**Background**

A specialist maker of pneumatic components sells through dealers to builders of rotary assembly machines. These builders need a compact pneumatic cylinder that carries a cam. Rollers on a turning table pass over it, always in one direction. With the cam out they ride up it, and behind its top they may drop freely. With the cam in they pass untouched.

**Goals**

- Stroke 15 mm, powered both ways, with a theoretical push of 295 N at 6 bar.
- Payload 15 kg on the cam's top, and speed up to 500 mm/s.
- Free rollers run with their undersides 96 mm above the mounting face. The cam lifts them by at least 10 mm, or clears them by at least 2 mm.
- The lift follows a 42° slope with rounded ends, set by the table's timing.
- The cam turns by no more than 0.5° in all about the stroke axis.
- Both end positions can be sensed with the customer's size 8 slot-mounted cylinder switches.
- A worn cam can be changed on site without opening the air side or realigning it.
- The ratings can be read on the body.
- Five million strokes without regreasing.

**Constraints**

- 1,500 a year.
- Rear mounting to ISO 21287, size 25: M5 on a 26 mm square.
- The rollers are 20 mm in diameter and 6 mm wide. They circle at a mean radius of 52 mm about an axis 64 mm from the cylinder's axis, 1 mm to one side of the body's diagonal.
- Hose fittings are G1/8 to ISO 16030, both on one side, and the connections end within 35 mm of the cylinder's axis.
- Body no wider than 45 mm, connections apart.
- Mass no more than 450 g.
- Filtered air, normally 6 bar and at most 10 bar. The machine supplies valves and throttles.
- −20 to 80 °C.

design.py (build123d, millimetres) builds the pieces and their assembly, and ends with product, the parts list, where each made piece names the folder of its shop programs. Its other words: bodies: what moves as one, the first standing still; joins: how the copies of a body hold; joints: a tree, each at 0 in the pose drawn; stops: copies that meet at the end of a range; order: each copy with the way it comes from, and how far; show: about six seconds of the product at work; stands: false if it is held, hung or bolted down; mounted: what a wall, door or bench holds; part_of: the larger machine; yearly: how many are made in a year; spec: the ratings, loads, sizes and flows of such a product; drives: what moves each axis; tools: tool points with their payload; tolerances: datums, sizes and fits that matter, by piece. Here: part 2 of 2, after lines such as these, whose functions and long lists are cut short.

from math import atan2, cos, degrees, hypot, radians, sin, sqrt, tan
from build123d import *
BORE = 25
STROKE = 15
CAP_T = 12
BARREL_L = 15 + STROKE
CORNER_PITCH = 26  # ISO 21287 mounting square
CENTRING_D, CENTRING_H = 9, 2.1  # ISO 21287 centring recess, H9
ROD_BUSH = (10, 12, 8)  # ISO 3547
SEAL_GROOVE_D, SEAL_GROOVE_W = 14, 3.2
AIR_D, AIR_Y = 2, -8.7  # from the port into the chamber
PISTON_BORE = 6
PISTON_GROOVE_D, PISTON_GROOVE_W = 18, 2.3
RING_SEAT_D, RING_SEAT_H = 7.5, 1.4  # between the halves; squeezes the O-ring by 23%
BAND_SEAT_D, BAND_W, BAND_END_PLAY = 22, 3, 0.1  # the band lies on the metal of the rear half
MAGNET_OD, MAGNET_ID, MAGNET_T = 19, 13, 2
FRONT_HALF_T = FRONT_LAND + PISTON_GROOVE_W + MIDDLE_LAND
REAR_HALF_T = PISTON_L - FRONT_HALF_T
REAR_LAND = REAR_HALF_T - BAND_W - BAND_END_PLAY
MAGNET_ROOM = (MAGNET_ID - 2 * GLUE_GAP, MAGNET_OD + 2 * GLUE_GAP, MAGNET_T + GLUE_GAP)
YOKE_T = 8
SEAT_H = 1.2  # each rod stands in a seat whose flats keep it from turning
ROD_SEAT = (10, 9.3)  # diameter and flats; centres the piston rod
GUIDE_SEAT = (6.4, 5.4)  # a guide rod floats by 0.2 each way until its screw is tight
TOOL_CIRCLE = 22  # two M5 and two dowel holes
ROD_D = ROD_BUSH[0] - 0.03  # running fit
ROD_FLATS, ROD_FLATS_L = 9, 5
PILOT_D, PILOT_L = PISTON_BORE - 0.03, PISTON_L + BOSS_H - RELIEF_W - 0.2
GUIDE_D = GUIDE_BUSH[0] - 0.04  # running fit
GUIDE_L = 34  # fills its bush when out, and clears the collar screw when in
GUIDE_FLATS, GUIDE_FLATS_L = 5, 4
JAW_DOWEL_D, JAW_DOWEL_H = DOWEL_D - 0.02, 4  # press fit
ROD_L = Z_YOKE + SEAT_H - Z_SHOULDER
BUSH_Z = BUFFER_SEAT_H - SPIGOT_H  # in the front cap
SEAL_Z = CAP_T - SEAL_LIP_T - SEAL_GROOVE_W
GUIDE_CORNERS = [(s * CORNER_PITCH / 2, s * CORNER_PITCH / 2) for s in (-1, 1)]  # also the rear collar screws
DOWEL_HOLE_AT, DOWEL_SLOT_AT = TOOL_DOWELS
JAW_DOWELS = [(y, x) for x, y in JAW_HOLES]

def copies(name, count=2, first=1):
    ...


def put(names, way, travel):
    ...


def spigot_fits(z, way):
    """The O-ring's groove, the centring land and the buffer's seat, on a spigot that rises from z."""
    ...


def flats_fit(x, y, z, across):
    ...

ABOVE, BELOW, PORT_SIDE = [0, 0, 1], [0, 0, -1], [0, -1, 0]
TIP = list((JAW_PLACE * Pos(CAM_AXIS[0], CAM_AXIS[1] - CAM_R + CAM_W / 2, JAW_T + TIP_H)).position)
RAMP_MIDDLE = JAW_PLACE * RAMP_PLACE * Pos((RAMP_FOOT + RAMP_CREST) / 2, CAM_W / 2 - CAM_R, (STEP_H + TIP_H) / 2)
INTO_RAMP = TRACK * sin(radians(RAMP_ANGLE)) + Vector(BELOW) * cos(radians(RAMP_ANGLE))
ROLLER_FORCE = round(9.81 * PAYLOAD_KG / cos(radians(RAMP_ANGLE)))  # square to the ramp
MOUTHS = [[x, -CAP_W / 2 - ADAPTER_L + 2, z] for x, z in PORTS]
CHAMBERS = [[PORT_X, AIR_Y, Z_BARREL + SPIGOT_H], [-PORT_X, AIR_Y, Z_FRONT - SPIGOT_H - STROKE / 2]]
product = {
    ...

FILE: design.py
    # Torques in N m: piston nut 2.5, collar screws 4.5, guide rod screws 1, yoke screw 7, jaw screws 4, adapters 1 with thread sealant.
    "order": [
        put("Barrel-1", ABOVE, 40),
        {"group": "rear end", "steps": [{"put": ["Rear cap-1"]}, put("Buffer-1", ABOVE, 6), put("Cap O-ring-1", ABOVE, 5)]},
        put("@rear end", BELOW, 10),
        put(copies("Collar screw, thread lock"), BELOW, 30),
        {"group": "front end", "steps": [
            {"put": ["Front cap-1"]},
            put("Rod bush-1", BELOW, 12),
            put(copies("Guide bush"), ABOVE, 12),
            put("Rod seal-1", ABOVE, 6),  # a plunger pushes it through a funnel into its groove
            put("Buffer-2", BELOW, 6),
            put("Cap O-ring-2", BELOW, 5),
            put("Piston rod-1", ABOVE, 50),  # greased, piston end first: its flats never pass the seal
            {"group": "seal carrier", "steps": [{"put": ["Front piston half-1"]}, put("Piston seal-1", BELOW, 6)]},
            put("@seal carrier", BELOW, 18),
            put("Piston O-ring-1", BELOW, 15),
            {"group": "magnet carrier", "steps": [{"put": ["Rear piston half-1"]}, put("Ring magnet-1", ABOVE, 5), put("Wear band-1", ABOVE, 5)]},
            put("@magnet carrier", BELOW, 15),
            put("Piston nut, thread lock-1", BELOW, 10)]},
        put("@front end", ABOVE, 40),
        put(copies("Collar screw, thread lock", first=3), ABOVE, 30),
        # The guide rod screws stay finger-tight until the rods have found their bushes, and are tightened with the yoke screw
        {"group": "guide", "steps": [{"put": ["Yoke-1"]}, put(copies("Guide rod"), BELOW, 5), put(copies("Guide rod screw, thread lock"), ABOVE, 15)]},
        put("@guide", ABOVE, 40),
        put("Yoke screw, thread lock-1", ABOVE, 20),
        put("Rating label-1", PORT_SIDE, 5),
        put("Tag-1", [-1, 0, 0], 5),
        {"group": "rear port", "steps": [{"put": ["Port adapter-1"]}, put("Sealing ring-1", [0, 1, 0], 6)]},
        put("@rear port", PORT_SIDE, 10),
        {"group": "front port", "steps": [{"put": ["Port adapter-2"]}, put("Sealing ring-2", [0, 1, 0], 6)]},
        put("@front port", PORT_SIDE, 10),
        {"group": "jaw", "steps": [{"put": ["Jaw plate-1"]}, put(copies("Dowel"), BELOW, 12)]},
        put("@jaw", ABOVE, 15),
        put(copies("Jaw screw, thread lock"), ABOVE, 15),
    ],
    "show": [{"move": {"stroke": STROKE}, "seconds": 1}, {"move": {"stroke": STROKE}, "seconds": 0.8}, {"move": {"stroke": 0}, "seconds": 1},
             {"move": {"stroke": 0}, "seconds": 0.6}, {"move": {"stroke": STROKE}, "seconds": 0.6}, {"move": {"stroke": STROKE}, "seconds": 0.8},
             {"move": {"stroke": 0}, "seconds": 1.2}],
    "stands": False,
    "mounted": ["Rear cap-1"],
    "part_of": "rotary assembly machine",
    "tolerances": {
        "Barrel": {"general": "ISO 2768-mK", "datums": [[0, -CORNER_PITCH / 2 - 3, 0], [BORE / 2, 0, BARREL_L / 2]],
                   "features": [{"at": [BORE / 2, 0, BARREL_L / 2], "size": "H8", "ra": 0.4}]},  # honed, anodised, then polished
        "Front cap": {"general": "ISO 2768-mK", "datums": [[0, -CORNER_PITCH / 2 - 3, 0], [ROD_BUSH[1] / 2, 0, BUSH_Z + 4]],
                      "features": [{"at": [ROD_BUSH[1] / 2, 0, BUSH_Z + 4], "size": "H7"}, {"at": [SEAL_GROOVE_D / 2, 0, SEAL_Z + 1], "size": "H10", "ra": 1.6},
                                   *spigot_fits(0, -1),
                                   *[{"at": [x, y, CAP_T - 4], "size": "H7", "position": 0.05} for x, y in GUIDE_CORNERS]]},
        "Rear cap": {"general": "ISO 2768-mK", "datums": [[0, -CORNER_PITCH / 2 - 3, 0], [CENTRING_D / 2, 0, 1]],
                     "features": [{"at": [CENTRING_D / 2, 0, 1], "size": "H9"}, *spigot_fits(CAP_T, 1)]},
        "Front piston half": {"general": "ISO 2768-fH",
                              "features": [{"at": [PISTON_GROOVE_D / 2, 0, FRONT_HALF_T / 2], "size": "h9", "ra": 1.6}, {"at": [PISTON_BORE / 2, 0, FRONT_HALF_T - 1], "size": "H7"},
                                           {"at": [RING_SEAT_D / 2, 0, 1], "size": "H9", "ra": 1.6}]},
        "Rear piston half": {"general": "ISO 2768-fH", "datums": [[MAGNET_ID / 2 - 1, 0, REAR_HALF_T], [PISTON_BORE / 2, 0, 1]],
                             "features": [{"at": [BAND_SEAT_D / 2, 0, REAR_LAND + 1], "size": "h8", "position": 0.02}, {"at": [PISTON_BORE / 2, 0, 1], "size": "H7"},
                                          *[{"at": [d / 2, 0, REAR_HALF_T - 1], "size": "js10"} for d in MAGNET_ROOM[:2]]]},
        "Yoke": {"general": "ISO 2768-mK", "datums": [[0, -CORNER_PITCH / 2 - 3, 0], [ROD_SEAT[0] / 2, 0, SEAT_H / 2]],
                 "features": [{"at": [ROD_SEAT[0] / 2, 0, SEAT_H / 2], "size": "H9"}, *flats_fit(0, 0, SEAT_H / 2, ROD_SEAT[1]),
                              {"at": [0, 0, YOKE_T / 3], "size": "H12", "position": 0.1},
                              *[{"at": [x + GUIDE_SEAT[0] / 2, y, SEAT_H / 2], "size": "H10", "position": 0.05} for x, y in GUIDE_CORNERS],
                              *[fit for x, y in GUIDE_CORNERS for fit in flats_fit(x, y, SEAT_H / 2, GUIDE_SEAT[1])],
                              *[{"at": [x, y, YOKE_T / 3], "size": "H12", "position": 0.1} for x, y in GUIDE_CORNERS],
                              *[{"at": [x, y, YOKE_T / 2], "size": size, "position": 0.05} for (x, y), size in ((DOWEL_HOLE_AT, "H8"), (DOWEL_SLOT_AT, "H9"))]]},
        "Jaw plate": {"general": "ISO 2768-mK", "features": [{"at": [x, y, JAW_DOWEL_H / 2], "size": "H7", "position": 0.03} for x, y in JAW_DOWELS]},
        "Piston rod": {"general": "ISO 2768-mK", "features": [{"at": [ROD_D / 2, 0, ROD_L / 2], "size": "js7", "ra": 0.4}, {"at": [PILOT_D / 2, 0, -1], "size": "js8", "ra": 1.6},
                                                              *flats_fit(0, 0, ROD_L - 2, ROD_FLATS)]},
        "Guide rod": {"general": "ISO 2768-mK", "features": [{"at": [GUIDE_D / 2, 0, GUIDE_L / 2], "size": "js7", "ra": 0.4}, *flats_fit(0, 0, GUIDE_L - 2, GUIDE_FLATS)]},
    },
    "spec": {
        "grams": 400,
        "celsius": [-20, 80],
        "mates": [["Port adapter-1", "G1/8"], ["Port adapter-2", "G1/8"], ["Rear cap-1", "M5"], ["Yoke-1", f"PCD {TOOL_CIRCLE}"]],
        "flows": [{"of": "air", "bar": 10, "in": mouth, "out": room, "bore": AIR_D} for mouth, room in zip(MOUTHS, CHAMBERS)],
        "loads": [{"in": "Barrel-1", "bar": 10}, {"on": "Jaw plate-1", "newtons": 491, "way": BELOW, "at": TIP},
                  {"on": "Jaw plate-1", "newtons": ROLLER_FORCE, "way": list(INTO_RAMP), "at": list(RAMP_MIDDLE.position)}],
    },
}
